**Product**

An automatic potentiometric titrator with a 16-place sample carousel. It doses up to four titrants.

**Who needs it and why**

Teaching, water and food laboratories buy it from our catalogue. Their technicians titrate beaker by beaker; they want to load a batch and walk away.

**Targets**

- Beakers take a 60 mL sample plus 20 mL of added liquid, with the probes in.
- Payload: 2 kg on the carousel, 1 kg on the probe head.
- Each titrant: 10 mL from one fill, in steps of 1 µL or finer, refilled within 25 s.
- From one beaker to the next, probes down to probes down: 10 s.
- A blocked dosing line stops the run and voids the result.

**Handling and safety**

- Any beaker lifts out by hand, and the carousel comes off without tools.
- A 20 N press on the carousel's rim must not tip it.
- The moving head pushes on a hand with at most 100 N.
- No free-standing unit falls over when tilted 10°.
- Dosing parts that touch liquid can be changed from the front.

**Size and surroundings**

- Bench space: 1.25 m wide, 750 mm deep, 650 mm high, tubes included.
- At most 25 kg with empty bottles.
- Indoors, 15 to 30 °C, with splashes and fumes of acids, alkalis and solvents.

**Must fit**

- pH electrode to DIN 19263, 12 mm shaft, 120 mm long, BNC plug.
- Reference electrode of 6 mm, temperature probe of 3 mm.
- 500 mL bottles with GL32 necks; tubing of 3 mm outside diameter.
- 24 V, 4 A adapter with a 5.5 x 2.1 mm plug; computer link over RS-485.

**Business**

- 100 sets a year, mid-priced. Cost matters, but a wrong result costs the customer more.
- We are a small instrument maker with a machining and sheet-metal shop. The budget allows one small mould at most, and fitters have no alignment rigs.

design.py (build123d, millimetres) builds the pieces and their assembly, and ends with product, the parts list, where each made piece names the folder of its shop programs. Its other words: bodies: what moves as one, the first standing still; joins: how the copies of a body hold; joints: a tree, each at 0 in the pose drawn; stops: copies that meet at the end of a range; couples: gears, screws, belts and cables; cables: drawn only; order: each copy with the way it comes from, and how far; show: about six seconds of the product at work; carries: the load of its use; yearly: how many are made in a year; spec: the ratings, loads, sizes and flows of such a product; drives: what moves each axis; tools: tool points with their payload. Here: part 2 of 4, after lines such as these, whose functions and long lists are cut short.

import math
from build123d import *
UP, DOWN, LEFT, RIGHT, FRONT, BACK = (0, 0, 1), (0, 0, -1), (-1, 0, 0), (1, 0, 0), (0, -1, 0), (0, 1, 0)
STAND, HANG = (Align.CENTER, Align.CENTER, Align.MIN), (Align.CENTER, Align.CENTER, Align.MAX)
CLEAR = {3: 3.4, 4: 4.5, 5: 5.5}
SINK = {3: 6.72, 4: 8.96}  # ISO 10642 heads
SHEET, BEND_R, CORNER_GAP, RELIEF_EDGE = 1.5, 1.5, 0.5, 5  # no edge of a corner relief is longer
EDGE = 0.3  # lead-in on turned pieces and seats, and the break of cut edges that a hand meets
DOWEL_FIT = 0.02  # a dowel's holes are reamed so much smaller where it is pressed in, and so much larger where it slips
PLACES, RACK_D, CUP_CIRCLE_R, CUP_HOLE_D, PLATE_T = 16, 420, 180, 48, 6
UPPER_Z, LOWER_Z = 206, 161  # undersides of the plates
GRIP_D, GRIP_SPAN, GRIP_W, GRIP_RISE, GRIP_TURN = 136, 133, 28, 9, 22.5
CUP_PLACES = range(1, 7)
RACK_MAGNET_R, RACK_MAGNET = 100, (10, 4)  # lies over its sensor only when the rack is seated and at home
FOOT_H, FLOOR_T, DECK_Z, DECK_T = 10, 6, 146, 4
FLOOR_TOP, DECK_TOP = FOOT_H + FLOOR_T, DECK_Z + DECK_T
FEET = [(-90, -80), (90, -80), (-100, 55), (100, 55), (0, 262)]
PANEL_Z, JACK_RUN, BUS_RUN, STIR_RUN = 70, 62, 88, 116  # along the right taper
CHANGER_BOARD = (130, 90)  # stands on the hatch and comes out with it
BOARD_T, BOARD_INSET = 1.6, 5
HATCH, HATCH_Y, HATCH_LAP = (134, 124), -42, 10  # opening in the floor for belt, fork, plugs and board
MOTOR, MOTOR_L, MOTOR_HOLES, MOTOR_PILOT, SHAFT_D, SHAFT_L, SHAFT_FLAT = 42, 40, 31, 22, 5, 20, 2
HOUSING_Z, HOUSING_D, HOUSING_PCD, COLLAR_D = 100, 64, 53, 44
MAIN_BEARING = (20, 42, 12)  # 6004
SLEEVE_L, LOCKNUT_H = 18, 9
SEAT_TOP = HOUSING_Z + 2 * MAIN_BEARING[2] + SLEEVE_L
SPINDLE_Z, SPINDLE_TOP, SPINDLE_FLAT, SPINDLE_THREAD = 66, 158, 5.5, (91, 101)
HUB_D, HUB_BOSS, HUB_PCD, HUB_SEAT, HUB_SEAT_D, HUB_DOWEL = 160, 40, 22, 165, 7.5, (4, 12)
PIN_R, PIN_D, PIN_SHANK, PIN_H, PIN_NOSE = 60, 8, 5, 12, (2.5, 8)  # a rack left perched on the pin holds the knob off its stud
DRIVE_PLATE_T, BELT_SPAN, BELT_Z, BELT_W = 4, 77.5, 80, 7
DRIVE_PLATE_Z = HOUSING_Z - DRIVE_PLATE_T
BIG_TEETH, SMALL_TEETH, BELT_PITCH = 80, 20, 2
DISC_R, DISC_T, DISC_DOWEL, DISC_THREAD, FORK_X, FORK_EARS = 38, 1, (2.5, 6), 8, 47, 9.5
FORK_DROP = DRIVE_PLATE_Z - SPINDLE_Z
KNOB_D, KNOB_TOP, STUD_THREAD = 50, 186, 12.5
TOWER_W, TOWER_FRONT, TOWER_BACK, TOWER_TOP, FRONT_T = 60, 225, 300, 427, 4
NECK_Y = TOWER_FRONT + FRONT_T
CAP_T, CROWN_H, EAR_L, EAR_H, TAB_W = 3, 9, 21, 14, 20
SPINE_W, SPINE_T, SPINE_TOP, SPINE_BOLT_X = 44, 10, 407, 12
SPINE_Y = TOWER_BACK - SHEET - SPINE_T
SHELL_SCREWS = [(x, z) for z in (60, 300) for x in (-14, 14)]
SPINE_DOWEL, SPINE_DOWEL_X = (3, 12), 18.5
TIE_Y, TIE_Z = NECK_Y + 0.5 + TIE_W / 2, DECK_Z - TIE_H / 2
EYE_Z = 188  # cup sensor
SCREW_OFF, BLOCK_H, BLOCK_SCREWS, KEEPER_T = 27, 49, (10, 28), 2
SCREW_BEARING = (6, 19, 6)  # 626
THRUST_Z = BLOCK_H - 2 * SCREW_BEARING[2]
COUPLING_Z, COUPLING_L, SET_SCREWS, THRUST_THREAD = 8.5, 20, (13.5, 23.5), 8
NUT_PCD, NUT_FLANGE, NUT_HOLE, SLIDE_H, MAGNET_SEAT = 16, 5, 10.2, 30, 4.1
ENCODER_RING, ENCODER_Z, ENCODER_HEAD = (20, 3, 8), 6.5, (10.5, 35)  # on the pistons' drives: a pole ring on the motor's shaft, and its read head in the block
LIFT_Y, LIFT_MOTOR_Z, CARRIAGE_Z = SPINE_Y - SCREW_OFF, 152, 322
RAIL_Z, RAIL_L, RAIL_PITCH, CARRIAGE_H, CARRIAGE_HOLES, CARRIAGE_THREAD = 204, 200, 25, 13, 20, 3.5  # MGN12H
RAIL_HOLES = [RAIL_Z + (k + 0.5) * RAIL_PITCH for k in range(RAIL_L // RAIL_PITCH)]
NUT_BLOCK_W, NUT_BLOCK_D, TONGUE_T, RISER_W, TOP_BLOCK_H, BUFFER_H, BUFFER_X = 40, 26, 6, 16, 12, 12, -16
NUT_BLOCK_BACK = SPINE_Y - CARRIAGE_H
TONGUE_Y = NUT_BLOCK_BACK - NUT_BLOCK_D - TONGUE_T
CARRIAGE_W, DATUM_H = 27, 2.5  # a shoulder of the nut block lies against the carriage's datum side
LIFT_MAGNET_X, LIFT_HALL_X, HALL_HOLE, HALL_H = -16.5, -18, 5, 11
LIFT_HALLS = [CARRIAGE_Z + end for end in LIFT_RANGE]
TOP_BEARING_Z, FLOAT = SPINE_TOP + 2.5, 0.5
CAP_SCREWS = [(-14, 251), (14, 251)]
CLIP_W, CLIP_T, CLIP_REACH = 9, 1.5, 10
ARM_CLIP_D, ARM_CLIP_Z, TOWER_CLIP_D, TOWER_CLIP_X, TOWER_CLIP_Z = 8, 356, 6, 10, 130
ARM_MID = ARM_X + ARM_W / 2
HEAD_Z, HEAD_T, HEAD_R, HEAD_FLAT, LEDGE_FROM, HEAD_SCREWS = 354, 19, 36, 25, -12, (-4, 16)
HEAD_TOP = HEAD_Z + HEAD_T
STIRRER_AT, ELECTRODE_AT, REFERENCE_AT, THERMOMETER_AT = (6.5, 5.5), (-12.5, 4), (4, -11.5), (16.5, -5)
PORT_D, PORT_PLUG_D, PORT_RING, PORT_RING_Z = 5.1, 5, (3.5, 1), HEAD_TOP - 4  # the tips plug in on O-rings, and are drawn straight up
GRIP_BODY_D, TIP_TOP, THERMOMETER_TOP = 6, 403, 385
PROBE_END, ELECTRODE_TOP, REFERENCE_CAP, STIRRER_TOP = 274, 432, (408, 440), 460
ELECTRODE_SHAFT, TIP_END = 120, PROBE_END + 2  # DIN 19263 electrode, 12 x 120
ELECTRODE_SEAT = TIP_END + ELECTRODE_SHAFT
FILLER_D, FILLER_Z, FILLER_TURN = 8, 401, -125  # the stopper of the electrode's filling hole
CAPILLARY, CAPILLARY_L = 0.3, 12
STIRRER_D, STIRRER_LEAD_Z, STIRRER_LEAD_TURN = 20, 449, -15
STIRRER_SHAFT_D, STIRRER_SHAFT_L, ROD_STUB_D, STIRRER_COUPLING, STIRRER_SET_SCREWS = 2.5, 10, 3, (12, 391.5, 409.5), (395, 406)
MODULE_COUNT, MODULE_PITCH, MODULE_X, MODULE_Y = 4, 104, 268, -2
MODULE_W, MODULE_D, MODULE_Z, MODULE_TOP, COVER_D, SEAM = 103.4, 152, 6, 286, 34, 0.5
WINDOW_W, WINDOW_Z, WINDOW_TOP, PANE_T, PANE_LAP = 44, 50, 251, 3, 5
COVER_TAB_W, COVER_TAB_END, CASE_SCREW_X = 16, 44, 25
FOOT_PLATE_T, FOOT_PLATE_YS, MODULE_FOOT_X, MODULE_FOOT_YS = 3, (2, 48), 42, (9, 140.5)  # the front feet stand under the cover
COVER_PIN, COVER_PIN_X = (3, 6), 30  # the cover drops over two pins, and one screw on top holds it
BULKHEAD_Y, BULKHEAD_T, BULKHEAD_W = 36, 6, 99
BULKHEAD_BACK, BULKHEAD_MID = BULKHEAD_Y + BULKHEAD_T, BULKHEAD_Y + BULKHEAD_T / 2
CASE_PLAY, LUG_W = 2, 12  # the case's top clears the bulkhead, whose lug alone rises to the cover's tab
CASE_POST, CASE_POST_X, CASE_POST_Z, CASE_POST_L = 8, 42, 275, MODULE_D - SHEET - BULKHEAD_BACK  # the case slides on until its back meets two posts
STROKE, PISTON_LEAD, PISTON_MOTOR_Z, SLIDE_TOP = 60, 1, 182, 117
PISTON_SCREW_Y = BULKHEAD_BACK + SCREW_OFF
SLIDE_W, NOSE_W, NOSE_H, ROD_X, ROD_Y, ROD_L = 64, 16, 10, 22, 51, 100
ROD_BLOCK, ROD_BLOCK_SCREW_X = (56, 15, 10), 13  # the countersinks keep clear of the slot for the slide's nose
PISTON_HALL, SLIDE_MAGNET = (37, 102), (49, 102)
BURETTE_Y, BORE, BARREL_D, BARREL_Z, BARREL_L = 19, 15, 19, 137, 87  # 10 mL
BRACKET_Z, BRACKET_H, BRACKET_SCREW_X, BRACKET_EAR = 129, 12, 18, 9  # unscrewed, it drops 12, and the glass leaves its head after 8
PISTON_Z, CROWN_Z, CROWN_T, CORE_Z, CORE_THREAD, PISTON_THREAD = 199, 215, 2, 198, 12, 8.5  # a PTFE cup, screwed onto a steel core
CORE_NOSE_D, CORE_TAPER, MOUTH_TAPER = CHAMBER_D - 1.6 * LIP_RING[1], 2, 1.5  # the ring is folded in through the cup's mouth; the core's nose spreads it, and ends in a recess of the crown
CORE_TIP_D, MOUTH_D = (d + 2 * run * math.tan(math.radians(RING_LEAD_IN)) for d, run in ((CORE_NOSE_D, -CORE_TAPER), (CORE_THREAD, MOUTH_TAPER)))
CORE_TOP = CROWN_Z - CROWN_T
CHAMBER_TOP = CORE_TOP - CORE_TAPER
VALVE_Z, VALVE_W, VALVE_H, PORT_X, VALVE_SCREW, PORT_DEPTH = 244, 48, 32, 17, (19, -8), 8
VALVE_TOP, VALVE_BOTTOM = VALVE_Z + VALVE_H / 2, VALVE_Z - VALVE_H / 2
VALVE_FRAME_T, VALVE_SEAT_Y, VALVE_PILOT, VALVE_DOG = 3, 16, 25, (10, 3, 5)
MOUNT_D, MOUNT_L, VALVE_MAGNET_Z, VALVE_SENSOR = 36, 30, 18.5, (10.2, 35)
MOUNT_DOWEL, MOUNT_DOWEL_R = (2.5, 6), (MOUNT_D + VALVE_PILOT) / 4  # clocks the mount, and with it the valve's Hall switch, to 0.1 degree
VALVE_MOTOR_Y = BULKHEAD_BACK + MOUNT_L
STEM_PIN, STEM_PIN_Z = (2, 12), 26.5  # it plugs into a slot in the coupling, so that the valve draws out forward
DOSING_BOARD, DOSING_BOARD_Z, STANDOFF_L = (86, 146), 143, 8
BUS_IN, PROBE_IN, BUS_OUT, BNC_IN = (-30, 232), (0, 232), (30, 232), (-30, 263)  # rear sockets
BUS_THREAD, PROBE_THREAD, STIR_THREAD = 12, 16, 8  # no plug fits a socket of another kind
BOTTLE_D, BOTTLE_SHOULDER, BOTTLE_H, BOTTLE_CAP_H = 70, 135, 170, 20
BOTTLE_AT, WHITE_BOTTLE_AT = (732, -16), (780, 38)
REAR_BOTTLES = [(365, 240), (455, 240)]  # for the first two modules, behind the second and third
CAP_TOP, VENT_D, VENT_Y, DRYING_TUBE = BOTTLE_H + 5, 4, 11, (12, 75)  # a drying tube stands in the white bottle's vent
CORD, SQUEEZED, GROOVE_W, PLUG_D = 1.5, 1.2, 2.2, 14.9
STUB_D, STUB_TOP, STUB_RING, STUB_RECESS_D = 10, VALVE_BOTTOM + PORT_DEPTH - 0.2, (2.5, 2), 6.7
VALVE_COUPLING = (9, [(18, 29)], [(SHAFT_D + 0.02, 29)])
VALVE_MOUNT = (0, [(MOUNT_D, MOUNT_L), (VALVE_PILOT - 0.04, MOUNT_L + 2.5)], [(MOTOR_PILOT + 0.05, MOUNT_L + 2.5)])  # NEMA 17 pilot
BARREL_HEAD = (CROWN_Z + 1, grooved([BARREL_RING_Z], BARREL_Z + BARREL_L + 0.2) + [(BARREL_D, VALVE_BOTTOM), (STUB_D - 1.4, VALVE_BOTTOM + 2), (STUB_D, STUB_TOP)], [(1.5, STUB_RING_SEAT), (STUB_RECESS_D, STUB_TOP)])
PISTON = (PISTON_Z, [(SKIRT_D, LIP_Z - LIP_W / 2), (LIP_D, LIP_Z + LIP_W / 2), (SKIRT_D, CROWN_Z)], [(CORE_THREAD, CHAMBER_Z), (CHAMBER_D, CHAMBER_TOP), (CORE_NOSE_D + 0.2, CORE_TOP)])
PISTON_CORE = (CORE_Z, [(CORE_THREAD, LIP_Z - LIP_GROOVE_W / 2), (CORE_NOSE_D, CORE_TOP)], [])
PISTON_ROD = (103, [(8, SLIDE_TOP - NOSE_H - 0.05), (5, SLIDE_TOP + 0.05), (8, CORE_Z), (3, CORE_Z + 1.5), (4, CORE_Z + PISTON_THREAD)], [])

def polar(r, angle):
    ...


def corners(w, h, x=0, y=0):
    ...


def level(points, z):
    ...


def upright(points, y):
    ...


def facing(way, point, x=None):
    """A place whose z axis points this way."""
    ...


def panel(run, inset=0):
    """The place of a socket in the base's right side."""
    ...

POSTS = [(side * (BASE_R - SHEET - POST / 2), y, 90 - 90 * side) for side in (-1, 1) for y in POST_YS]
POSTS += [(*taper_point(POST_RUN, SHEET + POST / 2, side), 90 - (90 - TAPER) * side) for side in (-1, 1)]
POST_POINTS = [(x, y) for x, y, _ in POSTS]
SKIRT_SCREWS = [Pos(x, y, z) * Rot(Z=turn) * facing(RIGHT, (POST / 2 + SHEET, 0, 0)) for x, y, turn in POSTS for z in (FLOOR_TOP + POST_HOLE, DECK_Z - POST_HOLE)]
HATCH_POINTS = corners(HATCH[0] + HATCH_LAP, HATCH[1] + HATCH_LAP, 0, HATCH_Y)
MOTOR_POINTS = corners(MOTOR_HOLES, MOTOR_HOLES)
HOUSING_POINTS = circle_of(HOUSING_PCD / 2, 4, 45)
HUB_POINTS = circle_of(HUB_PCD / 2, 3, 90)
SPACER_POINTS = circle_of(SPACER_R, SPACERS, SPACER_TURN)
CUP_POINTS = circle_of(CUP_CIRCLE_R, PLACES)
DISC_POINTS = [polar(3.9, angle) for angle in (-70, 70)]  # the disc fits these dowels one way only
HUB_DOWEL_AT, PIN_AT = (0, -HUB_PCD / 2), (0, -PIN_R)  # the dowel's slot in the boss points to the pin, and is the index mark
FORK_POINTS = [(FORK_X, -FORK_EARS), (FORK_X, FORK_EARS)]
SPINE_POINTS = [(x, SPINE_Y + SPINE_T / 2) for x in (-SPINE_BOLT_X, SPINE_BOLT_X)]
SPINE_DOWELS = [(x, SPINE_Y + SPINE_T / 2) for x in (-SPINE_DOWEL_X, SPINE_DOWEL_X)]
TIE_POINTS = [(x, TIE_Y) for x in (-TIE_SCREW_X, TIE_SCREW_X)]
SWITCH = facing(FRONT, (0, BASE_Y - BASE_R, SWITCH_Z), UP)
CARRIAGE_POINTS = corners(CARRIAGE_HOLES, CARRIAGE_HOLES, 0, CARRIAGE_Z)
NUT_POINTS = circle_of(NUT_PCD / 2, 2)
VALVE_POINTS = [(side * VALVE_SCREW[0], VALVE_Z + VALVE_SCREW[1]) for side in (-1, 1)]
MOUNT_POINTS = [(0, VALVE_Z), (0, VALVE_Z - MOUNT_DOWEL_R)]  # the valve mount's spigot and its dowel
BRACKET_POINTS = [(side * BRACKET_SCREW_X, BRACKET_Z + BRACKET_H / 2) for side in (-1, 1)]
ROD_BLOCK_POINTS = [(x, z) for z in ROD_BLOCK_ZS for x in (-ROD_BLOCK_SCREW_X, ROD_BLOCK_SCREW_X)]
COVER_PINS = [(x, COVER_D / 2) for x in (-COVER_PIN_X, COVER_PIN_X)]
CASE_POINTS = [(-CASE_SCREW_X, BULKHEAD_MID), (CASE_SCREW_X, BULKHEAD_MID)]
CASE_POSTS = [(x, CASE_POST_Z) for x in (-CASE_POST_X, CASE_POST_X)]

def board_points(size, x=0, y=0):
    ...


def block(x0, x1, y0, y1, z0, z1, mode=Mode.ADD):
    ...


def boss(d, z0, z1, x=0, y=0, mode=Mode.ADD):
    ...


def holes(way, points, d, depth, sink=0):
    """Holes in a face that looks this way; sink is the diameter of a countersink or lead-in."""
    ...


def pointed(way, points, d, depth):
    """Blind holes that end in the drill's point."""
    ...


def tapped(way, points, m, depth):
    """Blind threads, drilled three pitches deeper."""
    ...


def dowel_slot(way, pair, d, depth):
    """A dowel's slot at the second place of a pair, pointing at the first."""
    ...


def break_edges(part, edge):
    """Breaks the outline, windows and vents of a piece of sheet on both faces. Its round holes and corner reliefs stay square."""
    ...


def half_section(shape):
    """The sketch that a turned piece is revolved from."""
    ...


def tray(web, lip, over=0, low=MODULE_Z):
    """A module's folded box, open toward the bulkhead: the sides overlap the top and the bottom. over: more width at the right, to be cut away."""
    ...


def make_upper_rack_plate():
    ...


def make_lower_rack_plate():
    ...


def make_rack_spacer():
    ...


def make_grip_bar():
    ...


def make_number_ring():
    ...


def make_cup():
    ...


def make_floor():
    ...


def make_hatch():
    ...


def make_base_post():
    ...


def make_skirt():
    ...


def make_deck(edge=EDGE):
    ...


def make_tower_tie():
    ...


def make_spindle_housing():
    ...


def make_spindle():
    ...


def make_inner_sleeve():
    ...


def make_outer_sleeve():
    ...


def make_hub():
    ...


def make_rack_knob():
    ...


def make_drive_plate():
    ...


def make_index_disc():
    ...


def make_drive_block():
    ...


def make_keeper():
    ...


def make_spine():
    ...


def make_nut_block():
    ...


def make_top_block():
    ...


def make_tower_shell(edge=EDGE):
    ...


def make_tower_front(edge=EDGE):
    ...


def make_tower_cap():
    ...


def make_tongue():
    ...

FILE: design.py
# Dosing module


def make_bulkhead():
    low, high = MODULE_Z + SHEET, MODULE_TOP - SHEET
    with BuildPart() as p:
        block(-BULKHEAD_W / 2, BULKHEAD_W / 2, BULKHEAD_Y, BULKHEAD_BACK, low, high - CASE_PLAY)
        chamfer(p.edges().filter_by(Axis.Y), 2)  # clear of the case's weld
        block(-LUG_W / 2, LUG_W / 2, BULKHEAD_Y, BULKHEAD_BACK, high - CASE_PLAY, high)
        with BuildSketch(Plane.XZ.offset(-BULKHEAD_BACK)):  # the slide's nose runs here
            with Locations((0, SLIDE_TOP - (STROKE + NOSE_H) / 2)):
                RectangleRounded(NOSE_W + 3, STROKE + NOSE_H + 2, 2)
        extrude(amount=BULKHEAD_T, mode=Mode.SUBTRACT)
        holes(FRONT, upright(corners(MOTOR_HOLES, MOTOR_HOLES, 0, VALVE_Z), BULKHEAD_Y), CLEAR[3], BULKHEAD_T, SINK[3])
        holes(FRONT, [(0, BULKHEAD_Y, VALVE_Z)], VALVE_PILOT, BULKHEAD_T, VALVE_PILOT + 2 * EDGE)  # one bore centres the valve and its motor, and takes the piston's thrust
        holes(FRONT, upright(VALVE_POINTS + [(PISTON_HALL[0], PISTON_HALL[1] + HALL_HOLE)], BULKHEAD_Y), 3, BULKHEAD_T)
        dowel_slot(FRONT, upright(MOUNT_POINTS, BULKHEAD_Y), MOUNT_DOWEL[0], BULKHEAD_T)
        holes(FRONT, upright(CASE_POSTS, BULKHEAD_Y), CLEAR[3], BULKHEAD_T)
        holes(FRONT, upright(BRACKET_POINTS, BULKHEAD_Y), 4, BULKHEAD_T)
        holes(FRONT, upright(ROD_BLOCK_POINTS, BULKHEAD_Y), CLEAR[4], BULKHEAD_T, SINK[4])  # flush, so that the barrel's bracket slides past
        holes(FRONT, [(0, BULKHEAD_Y, PISTON_MOTOR_Z - z) for z in BLOCK_SCREWS], CLEAR[4], BULKHEAD_T)
        tapped(DOWN, level(CASE_POINTS, low), 3, 7.5)
        tapped(UP, [(0, BULKHEAD_MID, high)], 3, 7.5)
    return p.part


def make_case_post():
    with BuildPart() as p:
        Box(CASE_POST, CASE_POST, CASE_POST_L, align=STAND)
        tapped(DOWN, [(0, 0, 0)], 3, 7.5)
        tapped(UP, [(0, 0, CASE_POST_L)], 3, 7.5)
    return p.part


def make_foot_plate():
    low = MODULE_Z - FOOT_PLATE_T
    with BuildPart() as p:
        block(-BULKHEAD_W / 2, BULKHEAD_W / 2, *FOOT_PLATE_YS, low, MODULE_Z)
        fillet(p.edges().filter_by(Axis.Z), 3)
        holes(DOWN, level(CASE_POINTS, low), CLEAR[3], FOOT_PLATE_T, SINK[3])
        holes(DOWN, level(COVER_PINS, low), COVER_PIN[0] - DOWEL_FIT, FOOT_PLATE_T)
    return p.part


def make_module_cover(edge=EDGE):
    with BuildPart() as p:
        tray(0, COVER_D, low=MODULE_Z + SEAM)
        holes(DOWN, level(COVER_PINS, MODULE_Z + SEAM), COVER_PIN[0] + 0.8, SHEET)
        block(-COVER_TAB_W / 2, COVER_TAB_W / 2, COVER_D, COVER_TAB_END, MODULE_TOP - SHEET, MODULE_TOP)
        holes(UP, [(0, BULKHEAD_MID, MODULE_TOP)], CLEAR[3], SHEET)
        with BuildSketch(Plane.XZ):
            with Locations((0, (WINDOW_Z + WINDOW_TOP) / 2)):
                SlotOverall(WINDOW_TOP - WINDOW_Z, WINDOW_W, rotation=90)
        extrude(amount=-SHEET, mode=Mode.SUBTRACT)
        with BuildSketch(Plane.XY.offset(MODULE_TOP)):  # the cover comes off without undoing the tubes
            with Locations((-PORT_X, COVER_D), (PORT_X, COVER_D)):
                SlotCenterToCenter(2 * (COVER_D - BURETTE_Y), 6, rotation=90)
        extrude(amount=-SHEET, mode=Mode.SUBTRACT)
        break_edges(p.part, edge)
    return p.part


def make_window():
    with BuildPart() as p:
        with BuildSketch(Plane.XZ.offset(-SHEET)):
            with Locations((0, (WINDOW_Z + WINDOW_TOP) / 2)):
                SlotOverall(WINDOW_TOP - WINDOW_Z + 2 * PANE_LAP, WINDOW_W + 2 * PANE_LAP, rotation=90)
        extrude(amount=-PANE_T)
    return p.part


def make_module_case(edge=EDGE):
    with BuildPart() as p:
        tray(MODULE_D, COVER_D + SEAM, over=10)
        block(MODULE_W / 2 - SHEET, MODULE_W, COVER_D, MODULE_D, MODULE_Z, MODULE_TOP, Mode.SUBTRACT)  # the right side is TIG welded in
        block(-COVER_TAB_W / 2 - SEAM, COVER_TAB_W / 2 + SEAM, COVER_D, COVER_TAB_END + SEAM, MODULE_TOP - SHEET, MODULE_TOP, Mode.SUBTRACT)
        holes(DOWN, level(CASE_POINTS, MODULE_Z), CLEAR[3], SHEET)
        holes(BACK, upright(CASE_POSTS, MODULE_D), 3.8, SHEET)
        holes(BACK, upright(board_points(DOSING_BOARD, 0, DOSING_BOARD_Z), MODULE_D), 4.2, SHEET)
        holes(BACK, upright([BUS_IN, BUS_OUT], MODULE_D), BUS_THREAD + 0.2, SHEET)  # M12 sockets
        holes(BACK, upright([PROBE_IN], MODULE_D), PROBE_THREAD + 0.2, SHEET)  # GX16 socket
        holes(BACK, upright([BNC_IN], MODULE_D), 10.2, SHEET)  # BNC socket
        with BuildSketch(Plane.XZ.offset(-MODULE_D)):  # vents
            with Locations((0, 45)):
                with GridLocations(9, 0, 8, 1):
                    SlotOverall(40, 3, rotation=90)
            with Locations((14, BNC_IN[1])):
                with GridLocations(9, 0, 6, 1):
                    SlotOverall(20, 3, rotation=90)
        extrude(amount=SHEET, mode=Mode.SUBTRACT)
        break_edges(p.part, edge)
    return p.part


def make_module_side(edge=EDGE):
    with BuildPart() as p:
        block(MODULE_W / 2 - SHEET, MODULE_W / 2, COVER_D + SEAM, MODULE_D, MODULE_Z, MODULE_TOP)
        fillet(p.edges().filter_by(Axis.X).group_by(Axis.Y)[-1], BEND_R + SHEET)
        break_edges(p.part, edge)
    return p.part


def make_slide():
    w, front, back, tip = SLIDE_W / 2, BULKHEAD_BACK + 1, PISTON_SCREW_Y + 12, BURETTE_Y - 7
    low = SLIDE_TOP - SLIDE_H
    with BuildPart() as p:
        with BuildSketch(Plane.XY.offset(low)) as plan:
            half = [(NOSE_W / 2, tip), (NOSE_W / 2, front), (w, front), (w, ROD_Y + 9), (13, back)]
            Polygon(*half, *[(-x, y) for x, y in half[::-1]], align=None)
            fillet(plan.vertices().filter_by(lambda v: abs(v.X) > NOSE_W / 2 + 1 or v.Y < front - 1), 2)
            fillet(plan.vertices().filter_by(lambda v: abs(abs(v.X) - NOSE_W / 2) < 0.1 and abs(v.Y - front) < 0.1), 2.6)
        extrude(amount=SLIDE_H)
        block(-w, w, tip, front, low, SLIDE_TOP - NOSE_H, Mode.SUBTRACT)
        with BuildSketch(Plane.XY.offset(SLIDE_TOP)):  # the piston rod's groove hooks in here
            with Locations((0, tip)):
                SlotCenterToCenter(2 * (BURETTE_Y - tip), 5.2, rotation=90)
        extrude(amount=-NOSE_H, mode=Mode.SUBTRACT)
        holes(UP, [(0, PISTON_SCREW_Y, SLIDE_TOP)], NUT_HOLE, SLIDE_H, NUT_HOLE + 1)
        holes(UP, [(x, PISTON_SCREW_Y + y, SLIDE_TOP) for x, y in NUT_POINTS], CLEAR[3], SLIDE_H)
        holes(UP, [(x, ROD_Y, SLIDE_TOP) for x in (-ROD_X, ROD_X)], 11, SLIDE_H, 11 + 2 * EDGE)
        pointed(RIGHT, [(w, *SLIDE_MAGNET)], MAGNET_SEAT, 2)
        holes(RIGHT, [(NOSE_W / 2, BURETTE_Y, SLIDE_TOP - NOSE_H / 2)], 3, NOSE_W / 2)
    return p.part


def make_rod_block():
    w, d, h = ROD_BLOCK
    with BuildPart() as p:
        block(-w / 2, w / 2, BULKHEAD_BACK, BULKHEAD_BACK + d, -h / 2, h / 2)
        holes(UP, [(x, ROD_Y, h / 2) for x in (-ROD_X, ROD_X)], 8.02, (ROD_L - SLIDE_H - STROKE) / 2 + 0.1, 8.6)
        holes(FRONT, [(x, BULKHEAD_BACK, 0) for x in (-ROD_BLOCK_SCREW_X, ROD_BLOCK_SCREW_X)], 4, d)
    return p.part


def make_barrel_bracket():
    ear, wide = BULKHEAD_Y - BRACKET_EAR, BRACKET_SCREW_X + 6
    with BuildPart() as p:
        with BuildSketch(Plane.XY.offset(BRACKET_Z)) as plan:
            with BuildLine():
                ThreePointArc((-12, BURETTE_Y), (0, BURETTE_Y - 12), (12, BURETTE_Y))
                Polyline((12, BURETTE_Y), (12, ear), (wide, ear), (wide, BULKHEAD_Y), (-wide, BULKHEAD_Y), (-wide, ear), (-12, ear), (-12, BURETTE_Y))
            make_face()
            fillet(plan.vertices().filter_by(lambda v: abs(v.Y - ear) < 0.1), 2.6)
        extrude(amount=BRACKET_H)
        holes(UP, [(0, BURETTE_Y, BRACKET_Z + BRACKET_H)], BARREL_D + 0.2, BRACKET_Z + BRACKET_H - BARREL_Z, BARREL_D + 1)
        holes(UP, [(0, BURETTE_Y, BARREL_Z)], 10, BRACKET_H)
        holes(BACK, upright(BRACKET_POINTS, BULKHEAD_Y), CLEAR[4], BRACKET_EAR)
    return p.part


def make_barrel_head():
    with BuildPart() as p:
        revolve(half_section(BARREL_HEAD), Axis.Z)
    return p.part


def make_piston():
    with BuildPart() as p:
        revolve(half_section(PISTON), Axis.Z)
        with Locations((0, 0, PISTON_Z)):
            Cone(MOUTH_D / 2, CORE_THREAD / 2, MOUTH_TAPER, align=STAND, mode=Mode.SUBTRACT)
    return p.part


def make_piston_core():
    with BuildPart() as p:
        revolve(half_section(PISTON_CORE), Axis.Z)
        with BuildSketch(Plane.XZ):
            Polygon((CORE_TIP_D / 2, CORE_TOP), (CORE_NOSE_D / 2, CHAMBER_TOP), (CORE_NOSE_D / 2, CORE_TOP), align=None)
        revolve(axis=Axis.Z, mode=Mode.SUBTRACT)
        tapped(DOWN, [(0, 0, CORE_Z)], 4, PISTON_THREAD + 1.1)
    return p.part


def make_piston_rod():
    with BuildPart() as p:
        revolve(half_section(PISTON_ROD), Axis.Z)
    return p.part


def make_valve_coupling():
    start, ((d, end),), ((bore, _),) = VALVE_COUPLING
    with BuildPart() as p:
        revolve(half_section(VALVE_COUPLING), Axis.Z)
        for way, z in ((DOWN, start), (UP, end)):
            holes(way, [(0, 0, z)], bore, 1, bore + 1)
        holes(FRONT, [(0, -d / 2, SET_SCREWS[0])], 3, d / 2)
        slot = STEM_PIN[0] + DOWEL_FIT
        block(-d, d, -slot / 2, slot / 2, STEM_PIN_Z - slot, end + 1, Mode.SUBTRACT)  # for the pin of the valve's stem
        for way in (LEFT, BACK):  # one magnet for dose, one for fill
            pointed(way, [Vector(way) * d / 2 + (0, 0, VALVE_MAGNET_Z)], MAGNET_SEAT, 2.2)
    return p.part


def make_valve_mount():
    with BuildPart() as p:
        revolve(half_section(VALVE_MOUNT), Axis.Z)
        holes(LEFT, [(-MOUNT_D / 2, 0, VALVE_MAGNET_Z)], 8, MOUNT_D / 2)  # M8 for the Hall switch
        pointed(UP, [(0, MOUNT_DOWEL_R, MOUNT_L)], MOUNT_DOWEL[0] - DOWEL_FIT, MOUNT_DOWEL[1] / 2 + 1)
    return p.part


def bare_board(size):
    with BuildPart() as p:
        with BuildSketch():
            Rectangle(*size)
            with Locations(*board_points(size)):
                Circle(3.2 / 2, mode=Mode.SUBTRACT)
        extrude(amount=BOARD_T)
    return p.part


def make_changer_board():
    return bare_board(CHANGER_BOARD)


def make_dosing_board():
    return bare_board(DOSING_BOARD)


# Bought parts


def round_part(*steps, bore=0):
    """A bought part of revolution from (diameter, z from, z to)."""
    with BuildPart() as p:
        for step in steps:
            boss(*step)
        if bore:
            boss(bore, min(s[1] for s in steps), max(s[2] for s in steps), mode=Mode.SUBTRACT)
    return p.part


def screw(kind, d, length):
    head, key = {3: (5.5, 2.5), 4: (7, 3), 5: (8.5, 4), 6: (10, 5)}[d]
    with BuildPart() as p:
        boss(d, -length, 0)
        chamfer(p.edges().group_by(Axis.Z)[0], 0.12 * d)
        if kind == "ISO4762":
            boss(head, 0, d)
            chamfer(p.edges().group_by(Axis.Z)[-1], 0.09 * d)
        elif kind == "ISO7380":
            boss(1.9 * d, 0, 0.15 * d)
            with Locations((0, 0, 0.15 * d)):
                Cone(0.95 * d, 0.5 * d, 0.4 * d, align=STAND)
        elif kind == "ISO10642":
            Cone(d / 2, SINK[d] / 2, (SINK[d] - d) / 2, align=HANG)
        with BuildSketch(Plane.XY.offset(p.part.bounding_box().max.Z)):
            RegularPolygon({"ISO4762": key, "ISO4026": d / 2}.get(kind, key - 0.5) / 2, 6, major_radius=False)
        extrude(amount=-0.4 * d, mode=Mode.SUBTRACT)
    return p.part


def thin_nut(d, flats, h):
    with BuildPart() as p:
        with BuildSketch():
            RegularPolygon(flats / 2, 6, major_radius=False)
            Circle(d / 2, mode=Mode.SUBTRACT)
        extrude(amount=h)
        with BuildSketch(Plane.XZ):
            Polygon((0, 0), (flats / 2, 0), (flats * 0.6, flats * 0.06), (flats * 0.6, h - flats * 0.06), (flats / 2, h), (0, h), align=None)
        revolve(axis=Axis.Z, mode=Mode.INTERSECT)
    return p.part


def dowel(d, length):
    with BuildPart() as p:
        boss(d, 0, length)
        chamfer(p.edges().filter_by(GeomType.CIRCLE), 0.1 * d)
    return p.part


def make_drive_pin():
    tip, nose = PIN_NOSE
    with BuildPart() as p:
        add(dowel(PIN_SHANK, 10).moved(Pos(0, 0, -8)))
        boss(PIN_D, 0, PIN_H - nose)
        with Locations((0, 0, PIN_H - nose)):
            Cone(PIN_D / 2, tip / 2, nose, align=STAND)
    return p.part


def make_fork_standoff():
    with BuildPart() as p:
        with BuildSketch():
            RegularPolygon(5.5 / 2, 6, major_radius=False)
        extrude(amount=FORK_DROP)
        boss(3, FORK_DROP, FORK_DROP + 6)
        holes(DOWN, [(0, 0, 0)], 3, 8)
    return p.part


def make_thrust_nut():
    with BuildPart() as p:
        add(thin_nut(6, 10, 5.2))
        add(round_part((9.4, 5.2, 7), bore=6))  # nylon insert
    return p.part


def bearing_rings(bore, outside, width):
    split = bore + 0.32 * (outside - bore)
    return round_part((split, 0, width), bore=bore), round_part((outside, 0, width), bore=split + 0.5)


def rubber_foot(d, h):
    with BuildPart() as p:
        Cone(0.42 * d, d / 2, h, align=HANG)
    return p.part


def make_stator():
    with BuildPart() as p:
        Box(MOTOR, MOTOR, MOTOR_L, align=HANG)
        chamfer(p.edges().filter_by(Axis.Z), 3)
        boss(MOTOR_PILOT, 0, 2)
        block(-8, 8, -MOTOR / 2 - 5, -MOTOR / 2, -MOTOR_L + 1, -MOTOR_L + 9)  # keyed socket
        holes(UP, level(MOTOR_POINTS, 0), 3, 5)
        boss(SHAFT_D + 0.1, -MOTOR_L, 2, mode=Mode.SUBTRACT)
        boss(22.4, -32.1, -7.9, mode=Mode.SUBTRACT)
    return p.part


def make_rotor():
    with BuildPart() as p:
        boss(SHAFT_D, -MOTOR_L + 1, SHAFT_L)
        boss(22, -32, -8)
        block(-3, 3, -3, -SHAFT_FLAT, 5, SHAFT_L, Mode.SUBTRACT)
    return p.part


def pulley_radius(teeth):
    return teeth * BELT_PITCH / math.tau - 0.25


def pulley(teeth, bore, hub_d, hub_l, m):
    """A flanged GT2 pulley, its teeth from z = 0 and its hub below, with one set screw toward -y."""
    r = pulley_radius(teeth)
    with BuildPart() as p:
        with BuildSketch():
            Circle(r)
            with PolarLocations(r - 0.15, teeth):
                Circle(0.6, mode=Mode.SUBTRACT)
        extrude(amount=BELT_W)
        for z in (-1, BELT_W):
            boss(2 * r + 3.6, z, z + 1)
        boss(hub_d, -1 - hub_l, -1)
        boss(bore, -1 - hub_l, BELT_W + 1, mode=Mode.SUBTRACT)
        holes(FRONT, [(0, -hub_d / 2, -1 - hub_l / 2)], m, hub_d / 2)
    return p.part


def make_belt():
    big, small = pulley_radius(BIG_TEETH), pulley_radius(SMALL_TEETH)
    lean = math.degrees(math.asin((big - small) / BELT_SPAN))
    with BuildPart() as p:
        with BuildSketch():
            for out, mode in ((0.8, Mode.ADD), (0.02, Mode.SUBTRACT)):
                (a, b), (c, d) = polar(big + out, -lean), polar(small + out, -lean)
                with BuildLine():
                    ThreePointArc((a, b), (0, big + out), (-a, b))
                    ThreePointArc((c, d - BELT_SPAN), (0, -BELT_SPAN - small - out), (-c, d - BELT_SPAN))
                    Line((a, b), (c, d - BELT_SPAN))
                    Line((-a, b), (-c, d - BELT_SPAN))
                make_face(mode=mode)
        extrude(amount=BELT_W - 1)
    return p.part


def make_locknut():
    with BuildPart() as p:
        boss(32, 0, LOCKNUT_H - 1)
        boss(26, LOCKNUT_H - 1, LOCKNUT_H)
        boss(20, 0, LOCKNUT_H, mode=Mode.SUBTRACT)
        with PolarLocations(16, 4):
            Box(4, 4, 2 * LOCKNUT_H, mode=Mode.SUBTRACT)
    return p.part


def make_fork_sensor():
    z = SPINDLE_Z - DISC_T / 2
    with BuildPart() as p:
        block(DISC_R - 7, FORK_X + 8, -3.2, 3.2, z - 6.5, z + 6.5)
        block(FORK_X - 4, FORK_X + 4, -FORK_EARS - 3.5, FORK_EARS + 3.5, SPINDLE_Z - 3, SPINDLE_Z)
        block(DISC_R - 7, DISC_R + 2, -4, 4, z - 2.5, z + 2.5, Mode.SUBTRACT)
        holes(UP, level(FORK_POINTS, SPINDLE_Z), 3.2, 3)
    return p.part


def make_hall_switch():
    with BuildPart() as p:
        Box(7, 18, HALL_H, align=STAND)
        for d, depth in ((3.2, HALL_H), (5.8, 3.5)):
            holes(UP, [(0, HALL_HOLE, HALL_H)], d, depth)
    return p.part


def make_rack_sensor():
    with BuildPart() as p:
        Box(12, 20, 5, align=HANG)
    return p.part


def make_cup_sensor():
    with BuildPart() as p:
        Box(14, 20, 8, align=HANG)
        boss(8, 0, FRONT_T)
    return p.part


def lead_screw(end, journal=0):
    with BuildPart() as p:
        boss(SHAFT_D, SHAFT_L + 1, THRUST_Z - THRUST_THREAD)
        boss(SCREW_BEARING[0], THRUST_Z - THRUST_THREAD, BLOCK_H)
        boss(8, BLOCK_H, end)
        if journal:
            boss(SCREW_BEARING[0] + 0.005, end, end + journal)  # k5
        block(-3, 3, -3, -SHAFT_FLAT, SHAFT_L, THRUST_Z - THRUST_THREAD - 1, Mode.SUBTRACT)
    return p.part


def make_lead_nut():
    with BuildPart() as p:
        boss(22, -NUT_FLANGE, 0)
        boss(10, 0, 15)
        boss(8.1, -NUT_FLANGE, 15, mode=Mode.SUBTRACT)
        holes(UP, level(NUT_POINTS, 0), 3, NUT_FLANGE)
    return p.part


def make_coupling():
    with BuildPart() as p:
        boss(15, COUPLING_Z, COUPLING_Z + COUPLING_L)
        boss(SHAFT_D, 0, BLOCK_H, mode=Mode.SUBTRACT)
        holes(FRONT, [(0, -7.5, z) for z in SET_SCREWS], 3, 7.5)
    return p.part


def make_rail():
    with BuildPart() as p:
        block(-6, 6, SPINE_Y - 8, SPINE_Y, RAIL_Z, RAIL_Z + RAIL_L)
        for side in (-1, 1):
            block(side * 5, side * 6, SPINE_Y - 6.5, SPINE_Y - 4.5, RAIL_Z, RAIL_Z + RAIL_L, Mode.SUBTRACT)
        for d, depth in ((3.5, 8), (6, 4.5)):
            holes(FRONT, [(0, SPINE_Y - 8, z) for z in RAIL_HOLES], d, depth)
    return p.part

def make_carriage():
    low, high = CARRIAGE_Z - 22.7, CARRIAGE_Z + 22.7
    with BuildPart() as p:
        block(-CARRIAGE_W / 2, CARRIAGE_W / 2, SPINE_Y - CARRIAGE_H, SPINE_Y - 3, low, high)
        block(-6.05, 6.05, SPINE_Y - 8.05, SPINE_Y, low, high, Mode.SUBTRACT)
        for side in (-1, 1):
            block(side * 5.05, side * 6.1, SPINE_Y - 6.45, SPINE_Y - 4.55, low, high)
        holes(FRONT, upright(CARRIAGE_POINTS, SPINE_Y - CARRIAGE_H), 3, CARRIAGE_THREAD)
    return p.part


def make_valve_frame():
    front = BULKHEAD_Y - VALVE_FRAME_T
    with BuildPart() as p:
        block(-VALVE_W / 2, VALVE_W / 2, front, BULKHEAD_Y, VALVE_BOTTOM, VALVE_TOP)
        chamfer(p.edges().filter_by(Axis.Y), 1.5)
        with Locations(facing(BACK, (0, BULKHEAD_Y, VALVE_Z))):
            Cylinder((VALVE_PILOT - 0.04) / 2, 3, align=STAND)
        chamfer(p.edges().group_by(Axis.Y)[-1], EDGE)
        with Locations(*[facing(FRONT, point) for point in upright(VALVE_POINTS, front)]):  # the screws bear on these sleeves, not on PTFE
            Cylinder(3, front - VALVE_SEAT_Y, align=STAND)
        holes(BACK, upright(VALVE_POINTS, BULKHEAD_Y), CLEAR[3], BULKHEAD_Y)
        holes(BACK, [(0, BULKHEAD_BACK, VALVE_Z)], SHAFT_D + 0.3, 10)
    return p.part


def make_valve_body():
    rear = BULKHEAD_Y - VALVE_FRAME_T
    with BuildPart() as p:
        block(-VALVE_W / 2, VALVE_W / 2, 7, rear, VALVE_BOTTOM, VALVE_TOP)
        chamfer(p.edges().filter_by(Axis.Y), 1.5)
        with Locations(facing(BACK, (0, BURETTE_Y, VALVE_Z))):
            Cylinder(6.03, 16.1, mode=Mode.SUBTRACT)
        holes(BACK, [(0, rear, VALVE_Z)], SHAFT_D + 0.3, 10)
        ports = [(x, BURETTE_Y, VALVE_TOP) for x in (-PORT_X, PORT_X)]
        for way, points, d in ((UP, ports, 6), (DOWN, [(0, BURETTE_Y, VALVE_BOTTOM)], STUB_D)):
            holes(way, points, d, PORT_DEPTH)
            holes(way, points, 1.5, VALVE_H / 2 + 1)
        holes(RIGHT, [(PORT_X, BURETTE_Y, VALVE_Z)], 1.6, 2 * PORT_X)
        holes(BACK, upright(VALVE_POINTS, rear), 6, rear)
    return p.part


def make_valve_plug():
    w, t, depth = VALVE_DOG
    with BuildPart() as p:
        with Locations(facing(BACK, (0, BURETTE_Y, VALVE_Z), RIGHT)):
            Cylinder(6, 16)
            with Locations((0, 0, 8)):
                Box(w + 0.3, t + 0.06, depth, align=HANG, mode=Mode.SUBTRACT)
        holes(DOWN, [(0, BURETTE_Y, VALVE_Z - 6)], 1.5, 7)
        holes(LEFT, [(-6, BURETTE_Y, VALVE_Z)], 1.6, 6)
    return p.part


def make_valve_stem():
    """It floats in the valve, and turns the plug by a wide dog."""
    root, end = BURETTE_Y + 8, VALVE_MOTOR_Y - SHAFT_L - 0.5
    with BuildPart() as p:
        with Locations(facing(BACK, (0, root, VALVE_Z), RIGHT)):
            Box(*VALVE_DOG, align=HANG)
            Cylinder(SHAFT_D / 2, end - root, align=STAND)
        holes(RIGHT, [(SHAFT_D, VALVE_MOTOR_Y - STEM_PIN_Z, VALVE_Z)], STEM_PIN[0] - DOWEL_FIT, 2 * SHAFT_D)
    return p.part


def o_ring(bore, cord=CORD):
    with BuildPart() as p:
        Torus((bore + cord) / 2, cord / 2)
    return p.part


def make_barrel():
    with BuildPart() as p:
        add(round_part((BARREL_D, BARREL_Z, BARREL_Z + BARREL_L), bore=BORE))
        fillet(p.edges().filter_by(GeomType.CIRCLE).filter_by(lambda e: e.radius < BARREL_D / 2 - 1), 0.8)  # fire-polished, so that lip and ring slip in
    return p.part


def make_fitting():
    """An M6 tube nut."""
    with BuildPart() as p:
        boss(6, -8, 0)
        with BuildSketch():
            RegularPolygon(3.9, 6)
        extrude(amount=12)
        boss(3.1, -8, 12, mode=Mode.SUBTRACT)
    return p.part


def plug_in(end, top):
    """A probe of 3 mm with a grooved plug for the head's port, and a round grip that rests on the head."""
    low, high = (PORT_RING_Z + side * 0.7 * PORT_RING[1] for side in (-1, 1))
    with BuildPart() as p:
        revolve(half_section((end, [(3, HEAD_Z + 1), (PORT_PLUG_D, low), (PORT_RING[0], high), (PORT_PLUG_D, HEAD_TOP), (GRIP_BODY_D, top)], [])), Axis.Z)
    return p.part


def make_dosing_tip():
    """Drawn down to a capillary, and bored through from the top of its grip."""
    root = TIP_END + CAPILLARY_L
    with BuildPart() as p:
        add(plug_in(root, TIP_TOP))
        with Locations((0, 0, root + EDGE)):
            Cone(0.9, 1.5, CAPILLARY_L + EDGE, align=HANG)
        for d, low in ((1.5, root), (CAPILLARY, TIP_END)):
            holes(UP, [(0, 0, TIP_TOP)], d, TIP_TOP - low)
    return p.part


def make_electrode():
    with BuildPart() as p:
        boss(12, TIP_END + 10, ELECTRODE_SEAT)
        with Locations((0, 0, TIP_END)):
            Cone(3.5, 6, 10, align=STAND)
        boss(16, ELECTRODE_SEAT, ELECTRODE_TOP - 8)
        with Locations((0, 0, ELECTRODE_TOP - 8)):
            Cone(8, 4, 8, align=STAND)
        way = (*polar(1, FILLER_TURN), 0)
        with Locations(facing(way, (0, 0, FILLER_Z))):
            Cylinder(FILLER_D / 2, 9.5, align=STAND)
        holes(way, [(*polar(9.5, FILLER_TURN), FILLER_Z)], FILLER_D / 2, 1)
    return p.part


def make_stirrer_coupling():
    d, low, high = STIRRER_COUPLING
    with BuildPart() as p:
        boss(d, low, high)
        boss(STIRRER_SHAFT_D, low, high, mode=Mode.SUBTRACT)
        boss(ROD_STUB_D, low, (low + high) / 2, mode=Mode.SUBTRACT)
        holes(FRONT, [(0, -d / 2, z) for z in STIRRER_SET_SCREWS], 3, d / 2)
    return p.part


def p_clip(d):
    """Its tab lies on z = 0 under a screw, and its loop runs along y."""
    with BuildPart() as p:
        with BuildSketch():
            Circle(CLIP_W / 2)
            Rectangle(CLIP_REACH - 1, CLIP_W, align=(Align.MIN, Align.CENTER))
            Circle(4.3 / 2, mode=Mode.SUBTRACT)
        extrude(amount=CLIP_T)
        with BuildSketch(Plane.XZ):
            with Locations((CLIP_REACH, CLIP_T + d / 2)):
                Circle(d / 2 + CLIP_T)
                Circle(d / 2, mode=Mode.SUBTRACT)
        extrude(amount=CLIP_W / 2, both=True)
    return p.part


def make_rocker_switch():
    with BuildPart() as p:
        Box(19, 12.7, 11, align=HANG)
        Box(21, 15, 2, align=STAND)
        block(-8.3, 8.3, -5, 5, 2, 4.5)
        block(-3.9, 3.9, -2.4, 2.4, -17, -11)
        block(-10, 10, -3, 3, -SHEET - 2, -SHEET - 0.05)  # snap ears
    return p.part


def make_jack():
    with BuildPart() as p:
        for step in ((10, 0, 2), (8, -8, 0), (6.5, -13, -8)):
            boss(*step)
        boss(5.8, -8, 2, mode=Mode.SUBTRACT)
        boss(2.1, -8, 0)
    return p.part


def panel_socket(m):
    return round_part((m + 5, 0, 2), (m, -12, 11))


def plug(d, length, mouth, depth):
    with BuildPart() as p:
        boss(d, 0, 0.6 * length)
        with Locations((0, 0, 0.6 * length)):
            Cone(d / 2 - 1, 3.5, 0.4 * length, align=STAND)
        boss(mouth, 0, depth, mode=Mode.SUBTRACT)
    return p.part


def make_dust_cap():
    with BuildPart() as p:
        boss(PROBE_THREAD + 3, 0, 11)
        boss(PROBE_THREAD, 0, 9, mode=Mode.SUBTRACT)
    return p.part


def make_bottle():
    r, neck = BOTTLE_D / 2, BOTTLE_H - 16
    with BuildPart() as p:
        for wall, mode in ((0, Mode.ADD), (2.5, Mode.SUBTRACT)):
            with BuildSketch(Plane.XZ) as section:
                Polygon((0, wall), (r - wall, wall), (r - wall, BOTTLE_SHOULDER - wall), (16 - wall, neck - 6 - wall), (16 - wall, BOTTLE_H), (0, BOTTLE_H), align=None)
                fillet(section.vertices().filter_by(lambda v: v.X > 20), 10 - wall)
            revolve(axis=Axis.Z, mode=mode)
    return p.part


def make_bottle_cap():
    with BuildPart() as p:
        boss(38, CAP_TOP - BOTTLE_CAP_H, CAP_TOP)
        fillet(p.edges().group_by(Axis.Z)[-1], 2)
        boss(8, CAP_TOP, CAP_TOP + 10)
        boss(32, CAP_TOP - BOTTLE_CAP_H, BOTTLE_H, mode=Mode.SUBTRACT)  # GL32
        holes(UP, [(0, 0, CAP_TOP + 10)], 3.2, 16)
        holes(UP, [(0, VENT_Y, CAP_TOP)], VENT_D, 6)
    return p.part


def make_usb_plug():
    with BuildPart() as p:
        block(0, 45, -9, 9, 0, 9)
        block(45, 57, -6, 6, 2.2, 6.8)
    return p.part


# Where the units stand
MODULES = [Pos(MODULE_X + k * MODULE_PITCH, MODULE_Y, 0) for k in range(MODULE_COUNT)]
RACK_MOTOR = facing(DOWN, (0, -BELT_SPAN, HOUSING_Z), FRONT)
DRIVES = [Pos(0, LIFT_Y, LIFT_MOTOR_Z)] + [m * facing(DOWN, (0, PISTON_SCREW_Y, PISTON_MOTOR_Z), RIGHT) for m in MODULES]
NUTS = [Pos(0, LIFT_Y, CARRIAGE_Z - SLIDE_H / 2) * Rot(Z=90)] + [d * Pos(0, 0, PISTON_MOTOR_Z - SLIDE_TOP) for d in DRIVES[1:]]
VALVE_MOTORS = [m * facing(FRONT, (0, VALVE_MOTOR_Y, VALVE_Z), LEFT) for m in MODULES]
MOTORS = [RACK_MOTOR] + DRIVES + VALVE_MOTORS
BURETTES = [m * Pos(0, BURETTE_Y, 0) for m in MODULES]
HALLS = [facing(FRONT, (LIFT_HALL_X, SPINE_Y, z), RIGHT) for z in LIFT_HALLS]
HALLS += [m * facing(BACK, (PISTON_HALL[0], BULKHEAD_BACK, PISTON_HALL[1]), LEFT) for m in MODULES]
VALVE_SENSORS = [v * facing(LEFT, (0, 0, VALVE_MAGNET_Z)) for v in VALVE_MOTORS]
ENCODERS = [d * facing(LEFT, (0, 0, ENCODER_Z)) for d in DRIVES[1:]]
ARM_CLIP, TOWER_CLIP = facing(BACK, (ARM_MID, TONGUE_Y + TONGUE_T, ARM_CLIP_Z), RIGHT), facing(BACK, (TOWER_CLIP_X, TOWER_BACK, TOWER_CLIP_Z), RIGHT)
BIG_PULLEY, SMALL_PULLEY = Pos(0, 0, BELT_Z) * Rot(Z=-90), RACK_MOTOR * Pos(0, 0, HOUSING_Z - BELT_Z - BELT_W)
STATION = Pos(0, CUP_CIRCLE_R, 0)
STIRRER = STATION * Pos(*STIRRER_AT, 0)
STIRRER_GLAND = STIRRER * Pos(0, 0, STIRRER_LEAD_Z) * Rot(Z=STIRRER_LEAD_TURN)
CHANGER_BOARD_Z = FOOT_H - SHEET + 12
BOARDS = [(Pos(0, HATCH_Y, CHANGER_BOARD_Z), CHANGER_BOARD)] + [(m * facing(FRONT, (0, MODULE_D - STANDOFF_L, DOSING_BOARD_Z), RIGHT), DOSING_BOARD) for m in MODULES]
BUS_SOCKETS = [panel(BUS_RUN)] + [m * facing(BACK, (x, MODULE_D, z), RIGHT) for m in MODULES for x, z in (BUS_IN, BUS_OUT)]
PROBE_SOCKETS = [m * facing(BACK, (PROBE_IN[0], MODULE_D, PROBE_IN[1]), RIGHT) for m in MODULES]  # only the first module carries probes
STIR_SOCKET = panel(STIR_RUN)
BNCS = [m * facing(BACK, (BNC_IN[0], MODULE_D, BNC_IN[1]), RIGHT) for m in MODULES]
BOTTLES = [Pos(*at, 0) for at in REAR_BOTTLES + [WHITE_BOTTLE_AT, BOTTLE_AT]]  # one for each burette
AMBER_BOTTLES = BOTTLES[:2] + BOTTLES[3:]
USB_AT = (790, -75)
LIFT_SCREW_END, PISTON_SCREW_END = TOP_BEARING_Z - LIFT_MOTOR_Z, 142
PLUG_L, STIRRER_MOTOR_L = 36, 30


def at_each(way, points, frames=(Pos(),)):
    """Places for screws whose heads look this way, in each of the frames."""
    return [frame * facing(way, point) for frame in frames for point in points]


def copies(places, piece):
    return [piece.moved(place) for place in places]


if __name__ == "__main__":
    main_inner, main_outer = bearing_rings(*MAIN_BEARING)
    screw_inner, screw_outer = bearing_rings(*SCREW_BEARING)
    main_seats = [Pos(0, 0, z) for z in (SEAT_TOP - MAIN_BEARING[2], HOUSING_Z)]
    screw_seats = [d * Pos(0, 0, z) for d in DRIVES for z in (BLOCK_H - SCREW_BEARING[2], THRUST_Z)] + [Pos(0, LIFT_Y, TOP_BEARING_Z)]
    cups = [Pos(*CUP_POINTS[k], LOWER_Z + PLATE_T) for k in CUP_PLACES]
    set_screw, hall_magnet, lead_nut = screw("ISO4026", 3, 5), round_part((4, 0, 2)), make_lead_nut()
    lift_buffers = [facing(DOWN, (BUFFER_X, LIFT_Y, LIFT_MOTOR_Z + BLOCK_H + KEEPER_T)), Pos(BUFFER_X, LIFT_Y, SPINE_TOP)]
    assembly = Compound(children=[
        make_floor(),  # Floor-1
        *copies([Pos(x, y, FOOT_H) for x, y in FEET], rubber_foot(20, FOOT_H)),  # Base foot
        *copies([Pos(x, y, FLOOR_TOP) * Rot(Z=turn) for x, y, turn in POSTS], make_base_post()),  # Base post
        *copies(at_each(DOWN, level(POST_POINTS, FOOT_H)), screw("ISO10642", 4, 16)),  # Floor screw
        make_hatch(),  # Hatch-1
        *copies(at_each(DOWN, level(HATCH_POINTS, FOOT_H - SHEET)), screw("ISO7380", 3, 6)),  # Hatch screw
        make_skirt(),  # Skirt-1
        *copies(SKIRT_SCREWS, screw("ISO7380", 3, 8)),  # Skirt screw
        make_deck(),  # Deck-1
        *copies(at_each(UP, level(POST_POINTS + HOUSING_POINTS, DECK_TOP)), screw("ISO10642", 4, 12)),  # Deck screw
        make_tower_tie(),  # Tower tie-1
        *copies(at_each(UP, level(TIE_POINTS, DECK_TOP)), screw("ISO7380", 3, 12)),  # Tie screw
        *copies([facing((side, 0, 0), (side * TOWER_W / 2, TIE_Y, TIE_Z)) for side in (-1, 1)], screw("ISO7380", 3, 8)),  # Tie end screw
        Pos(0, RACK_MAGNET_R, DECK_Z) * make_rack_sensor(),  # Rack sensor-1
        *copies(at_each(UP, level(board_points(CHANGER_BOARD, 0, HATCH_Y), FOOT_H - SHEET)), round_part((4.2, 0, 12), bore=3)),  # Hatch standoff
        BOARDS[0][0] * make_changer_board(),  # Changer board-1
        *copies([place * Pos(x, y, BOARD_T) for place, size in BOARDS for x, y in board_points(size)], screw("ISO7380", 3, 6)),  # Board screw
        SWITCH * make_rocker_switch(),  # Power switch-1
        panel(JACK_RUN) * make_jack(),  # Supply jack-1
        panel(JACK_RUN, SHEET + 4) * thin_nut(8, 13, 4),  # Jack nut-1
        *copies(BUS_SOCKETS, panel_socket(BUS_THREAD)),  # Bus socket
        *copies([s * Pos(0, 0, -SHEET - 6) for s in BUS_SOCKETS], thin_nut(BUS_THREAD, 18, 6)),  # Bus nut
        *copies([s * Pos(0, 0, 3) for s in BUS_SOCKETS], plug(15, PLUG_L, BUS_THREAD, 10)),  # Bus plug
        STIR_SOCKET * panel_socket(STIR_THREAD),  # Stirrer socket-1
        STIR_SOCKET * Pos(0, 0, -SHEET - 4) * thin_nut(STIR_THREAD, 13, 4),  # Stirrer socket nut-1
        STIR_SOCKET * Pos(0, 0, 3) * plug(11, PLUG_L, STIR_THREAD, 10),  # Stirrer plug-1
        *copies(PROBE_SOCKETS, panel_socket(PROBE_THREAD)),  # Probe socket
        *copies([s * Pos(0, 0, -SHEET - 4) for s in PROBE_SOCKETS], thin_nut(PROBE_THREAD, 19, 4)),  # Probe nut
        PROBE_SOCKETS[0] * Pos(0, 0, 3) * plug(19, PLUG_L, PROBE_THREAD, 10),  # Probe plug-1
        *copies([s * Pos(0, 0, 3) for s in PROBE_SOCKETS[1:]], make_dust_cap()),  # Dust cap
        *copies(MOTORS, make_stator()),  # Stepper
        *copies(MOTORS, make_rotor()),  # Stepper rotor
        make_spindle_housing(),  # Spindle housing-1
        make_spindle(),  # Spindle-1
        *copies(main_seats, main_inner),  # Spindle bearing inner
        *copies(main_seats, main_outer),  # Spindle bearing outer
        Pos(0, 0, HOUSING_Z + MAIN_BEARING[2]) * make_inner_sleeve(),  # Inner sleeve-1
        Pos(0, 0, HOUSING_Z + MAIN_BEARING[2]) * make_outer_sleeve(),  # Outer sleeve-1
        Pos(0, 0, HOUSING_Z - LOCKNUT_H) * make_locknut(),  # Spindle locknut-1
        make_drive_plate(),  # Drive plate-1
        *copies(at_each(DOWN, level(HOUSING_POINTS, DRIVE_PLATE_Z)), screw("ISO4762", 4, 12)),  # Plate screw
        *copies(at_each(UP, level(MOTOR_POINTS, DRIVE_PLATE_T), [RACK_MOTOR]), screw("ISO4762", 3, 8)),  # Rack motor screw
        BIG_PULLEY * pulley(BIG_TEETH, 12, 25, 9, 4),  # Spindle pulley-1
        BIG_PULLEY * facing(FRONT, (0, -SPINDLE_FLAT - 6, -5.5)) * screw("ISO4026", 4, 6),  # Spindle set screw-1
        SMALL_PULLEY * pulley(SMALL_TEETH, SHAFT_D, 16, 7, 3),  # Motor pulley-1
        SMALL_PULLEY * facing(FRONT, (0, -SHAFT_FLAT - 5, -4.5)) * set_screw,  # Pulley set screw-1
        Pos(0, 0, BELT_Z + 0.5) * make_belt(),  # Belt-1
        Pos(0, 0, SPINDLE_Z - DISC_T) * make_index_disc(),  # Index disc-1
        *copies(at_each(UP, level(DISC_POINTS, SPINDLE_Z - DISC_T)), dowel(*DISC_DOWEL)),  # Disc dowel
        facing(DOWN, (0, 0, SPINDLE_Z - DISC_T)) * screw("ISO7380", 3, 8),  # Disc screw-1
        make_fork_sensor(),  # Index fork-1
        *copies(at_each(UP, level(FORK_POINTS, SPINDLE_Z)), make_fork_standoff()),  # Fork standoff
        *copies(at_each(DOWN, level(FORK_POINTS, SPINDLE_Z - 3)), screw("ISO4762", 3, 8)),  # Fork screw
        make_hub(),  # Hub-1
        Pos(*HUB_DOWEL_AT, SPINDLE_TOP - HUB_DOWEL[1] / 2) * dowel(*HUB_DOWEL),  # Hub dowel-1
        *copies(at_each(UP, level(HUB_POINTS, HUB_SEAT)), screw("ISO4762", 4, 14)),  # Hub screw
        Pos(0, 0, KNOB_TOP) * screw("ISO4026", 6, 20),  # Hub stud-1
        Pos(*PIN_AT, LOWER_Z) * make_drive_pin(),  # Drive pin-1
        make_rack_knob(),  # Rack knob-1
        Pos(0, 0, LOWER_Z) * make_lower_rack_plate(),  # Lower rack plate-1
        Pos(0, RACK_MAGNET_R, LOWER_Z) * round_part((RACK_MAGNET[0], 0, RACK_MAGNET[1])),  # Rack magnet-1
        Pos(0, 0, UPPER_Z) * make_upper_rack_plate(),  # Upper rack plate-1
        *copies(at_each(UP, level(SPACER_POINTS, LOWER_Z + PLATE_T)), make_rack_spacer()),  # Rack spacer
        *copies(at_each(DOWN, level(SPACER_POINTS, LOWER_Z)) + at_each(UP, level(SPACER_POINTS, UPPER_Z + PLATE_T)), screw("ISO10642", 4, 16)),  # Rack screw
        Pos(0, 0, UPPER_Z) * Rot(Z=GRIP_TURN) * make_grip_bar(),  # Grip bar-1
        Pos(0, 0, UPPER_Z + PLATE_T) * make_number_ring(),  # Number ring-1
        *copies(cups, make_cup()),  # Cup
        *copies(DRIVES, make_drive_block()),  # Drive block
        *copies([d * Pos(0, 0, BLOCK_H) for d in DRIVES], make_keeper()),  # Keeper
        *copies(at_each(UP, level(MOTOR_POINTS, BLOCK_H + KEEPER_T), DRIVES), screw("ISO4762", 3, 55)),  # Motor screw
        *copies(at_each(BACK, [(0, SCREW_OFF + SPINE_T - 4.2, z) for z in BLOCK_SCREWS], DRIVES[:1]) + at_each(BACK, [(0, SCREW_OFF + BULKHEAD_T, z) for z in BLOCK_SCREWS], DRIVES[1:]), screw("ISO4762", 4, 16)),  # Block screw
        *copies(screw_seats, screw_inner),  # Screw bearing inner
        *copies(screw_seats, screw_outer),  # Screw bearing outer
        *copies(at_each(DOWN, [(0, 0, THRUST_Z)], DRIVES), make_thrust_nut()),  # Thrust nut
        *copies(DRIVES, make_coupling()),  # Coupling
        *copies(at_each(FRONT, [(0, -SHAFT_FLAT - 5, z) for z in SET_SCREWS], DRIVES), set_screw),  # Coupling set screw
        DRIVES[0] * lead_screw(LIFT_SCREW_END, SCREW_BEARING[2]),  # Lift screw-1
        NUTS[0] * lead_nut,  # Lift nut-1
        *copies(DRIVES[1:], lead_screw(PISTON_SCREW_END)),  # Piston screw
        *copies(NUTS[1:], lead_nut),  # Piston nut
        *copies(at_each(UP, level(NUT_POINTS, SLIDE_H), NUTS), screw("ISO4762", 3, 35)),  # Nut screw
        *copies(DRIVES[1:], round_part(ENCODER_RING, bore=SHAFT_D + 0.04)),  # Encoder ring
        *copies(ENCODERS, round_part((8, *ENCODER_HEAD))),  # Encoder head
        *copies([e * Pos(0, 0, MOTOR / 2) for e in ENCODERS], thin_nut(8, 13, 4)),  # Encoder nut
        *copies(HALLS, make_hall_switch()),  # Hall switch
        *copies([h * Pos(0, HALL_HOLE, HALL_H - 3.5) for h in HALLS], screw("ISO4762", 3, 12)),  # Hall screw
        make_spine(),  # Spine-1
        *copies(at_each(DOWN, level(SPINE_POINTS, FOOT_H)), screw("ISO4762", 5, 20)),  # Spine bolt
        *copies(at_each(UP, level(SPINE_DOWELS, FOOT_H + 1)), dowel(*SPINE_DOWEL)),  # Spine dowel
        make_rail(),  # Rail-1
        make_carriage(),  # Carriage-1
        *copies(at_each(FRONT, [(0, SPINE_Y - 3.5, z) for z in RAIL_HOLES]), screw("ISO4762", 3, 10)),  # Rail screw
        make_nut_block(),  # Nut block-1
        facing(FRONT, (LIFT_MAGNET_X, NUT_BLOCK_BACK, CARRIAGE_Z)) * hall_magnet,  # Lift magnet-1
        make_top_block(),  # Top block-1
        *copies(at_each(UP, level(SPINE_POINTS, SPINE_TOP + TOP_BLOCK_H - 4.2)), screw("ISO4762", 4, 16)),  # Top block screw
        *copies(lift_buffers, rubber_foot(8, BUFFER_H)),  # Buffer
        make_tower_shell(),  # Tower shell-1
        *copies(at_each(BACK, upright(SHELL_SCREWS, TOWER_BACK)), screw("ISO7380", 3, 8)),  # Shell screw
        make_tower_front(),  # Tower front-1
        facing(FRONT, (0, NECK_Y, EYE_Z), RIGHT) * make_cup_sensor(),  # Cup sensor-1
        make_tower_cap(),  # Tower cap-1
        *copies(at_each(UP, level(CAP_SCREWS, TOWER_TOP + CROWN_H)), screw("ISO7380", 3, 25)),  # Cap screw
        make_tongue(),  # Tongue-1
        *copies(at_each(FRONT, upright(CARRIAGE_POINTS, TONGUE_Y)), screw("ISO4762", 3, 35)),  # Carriage screw
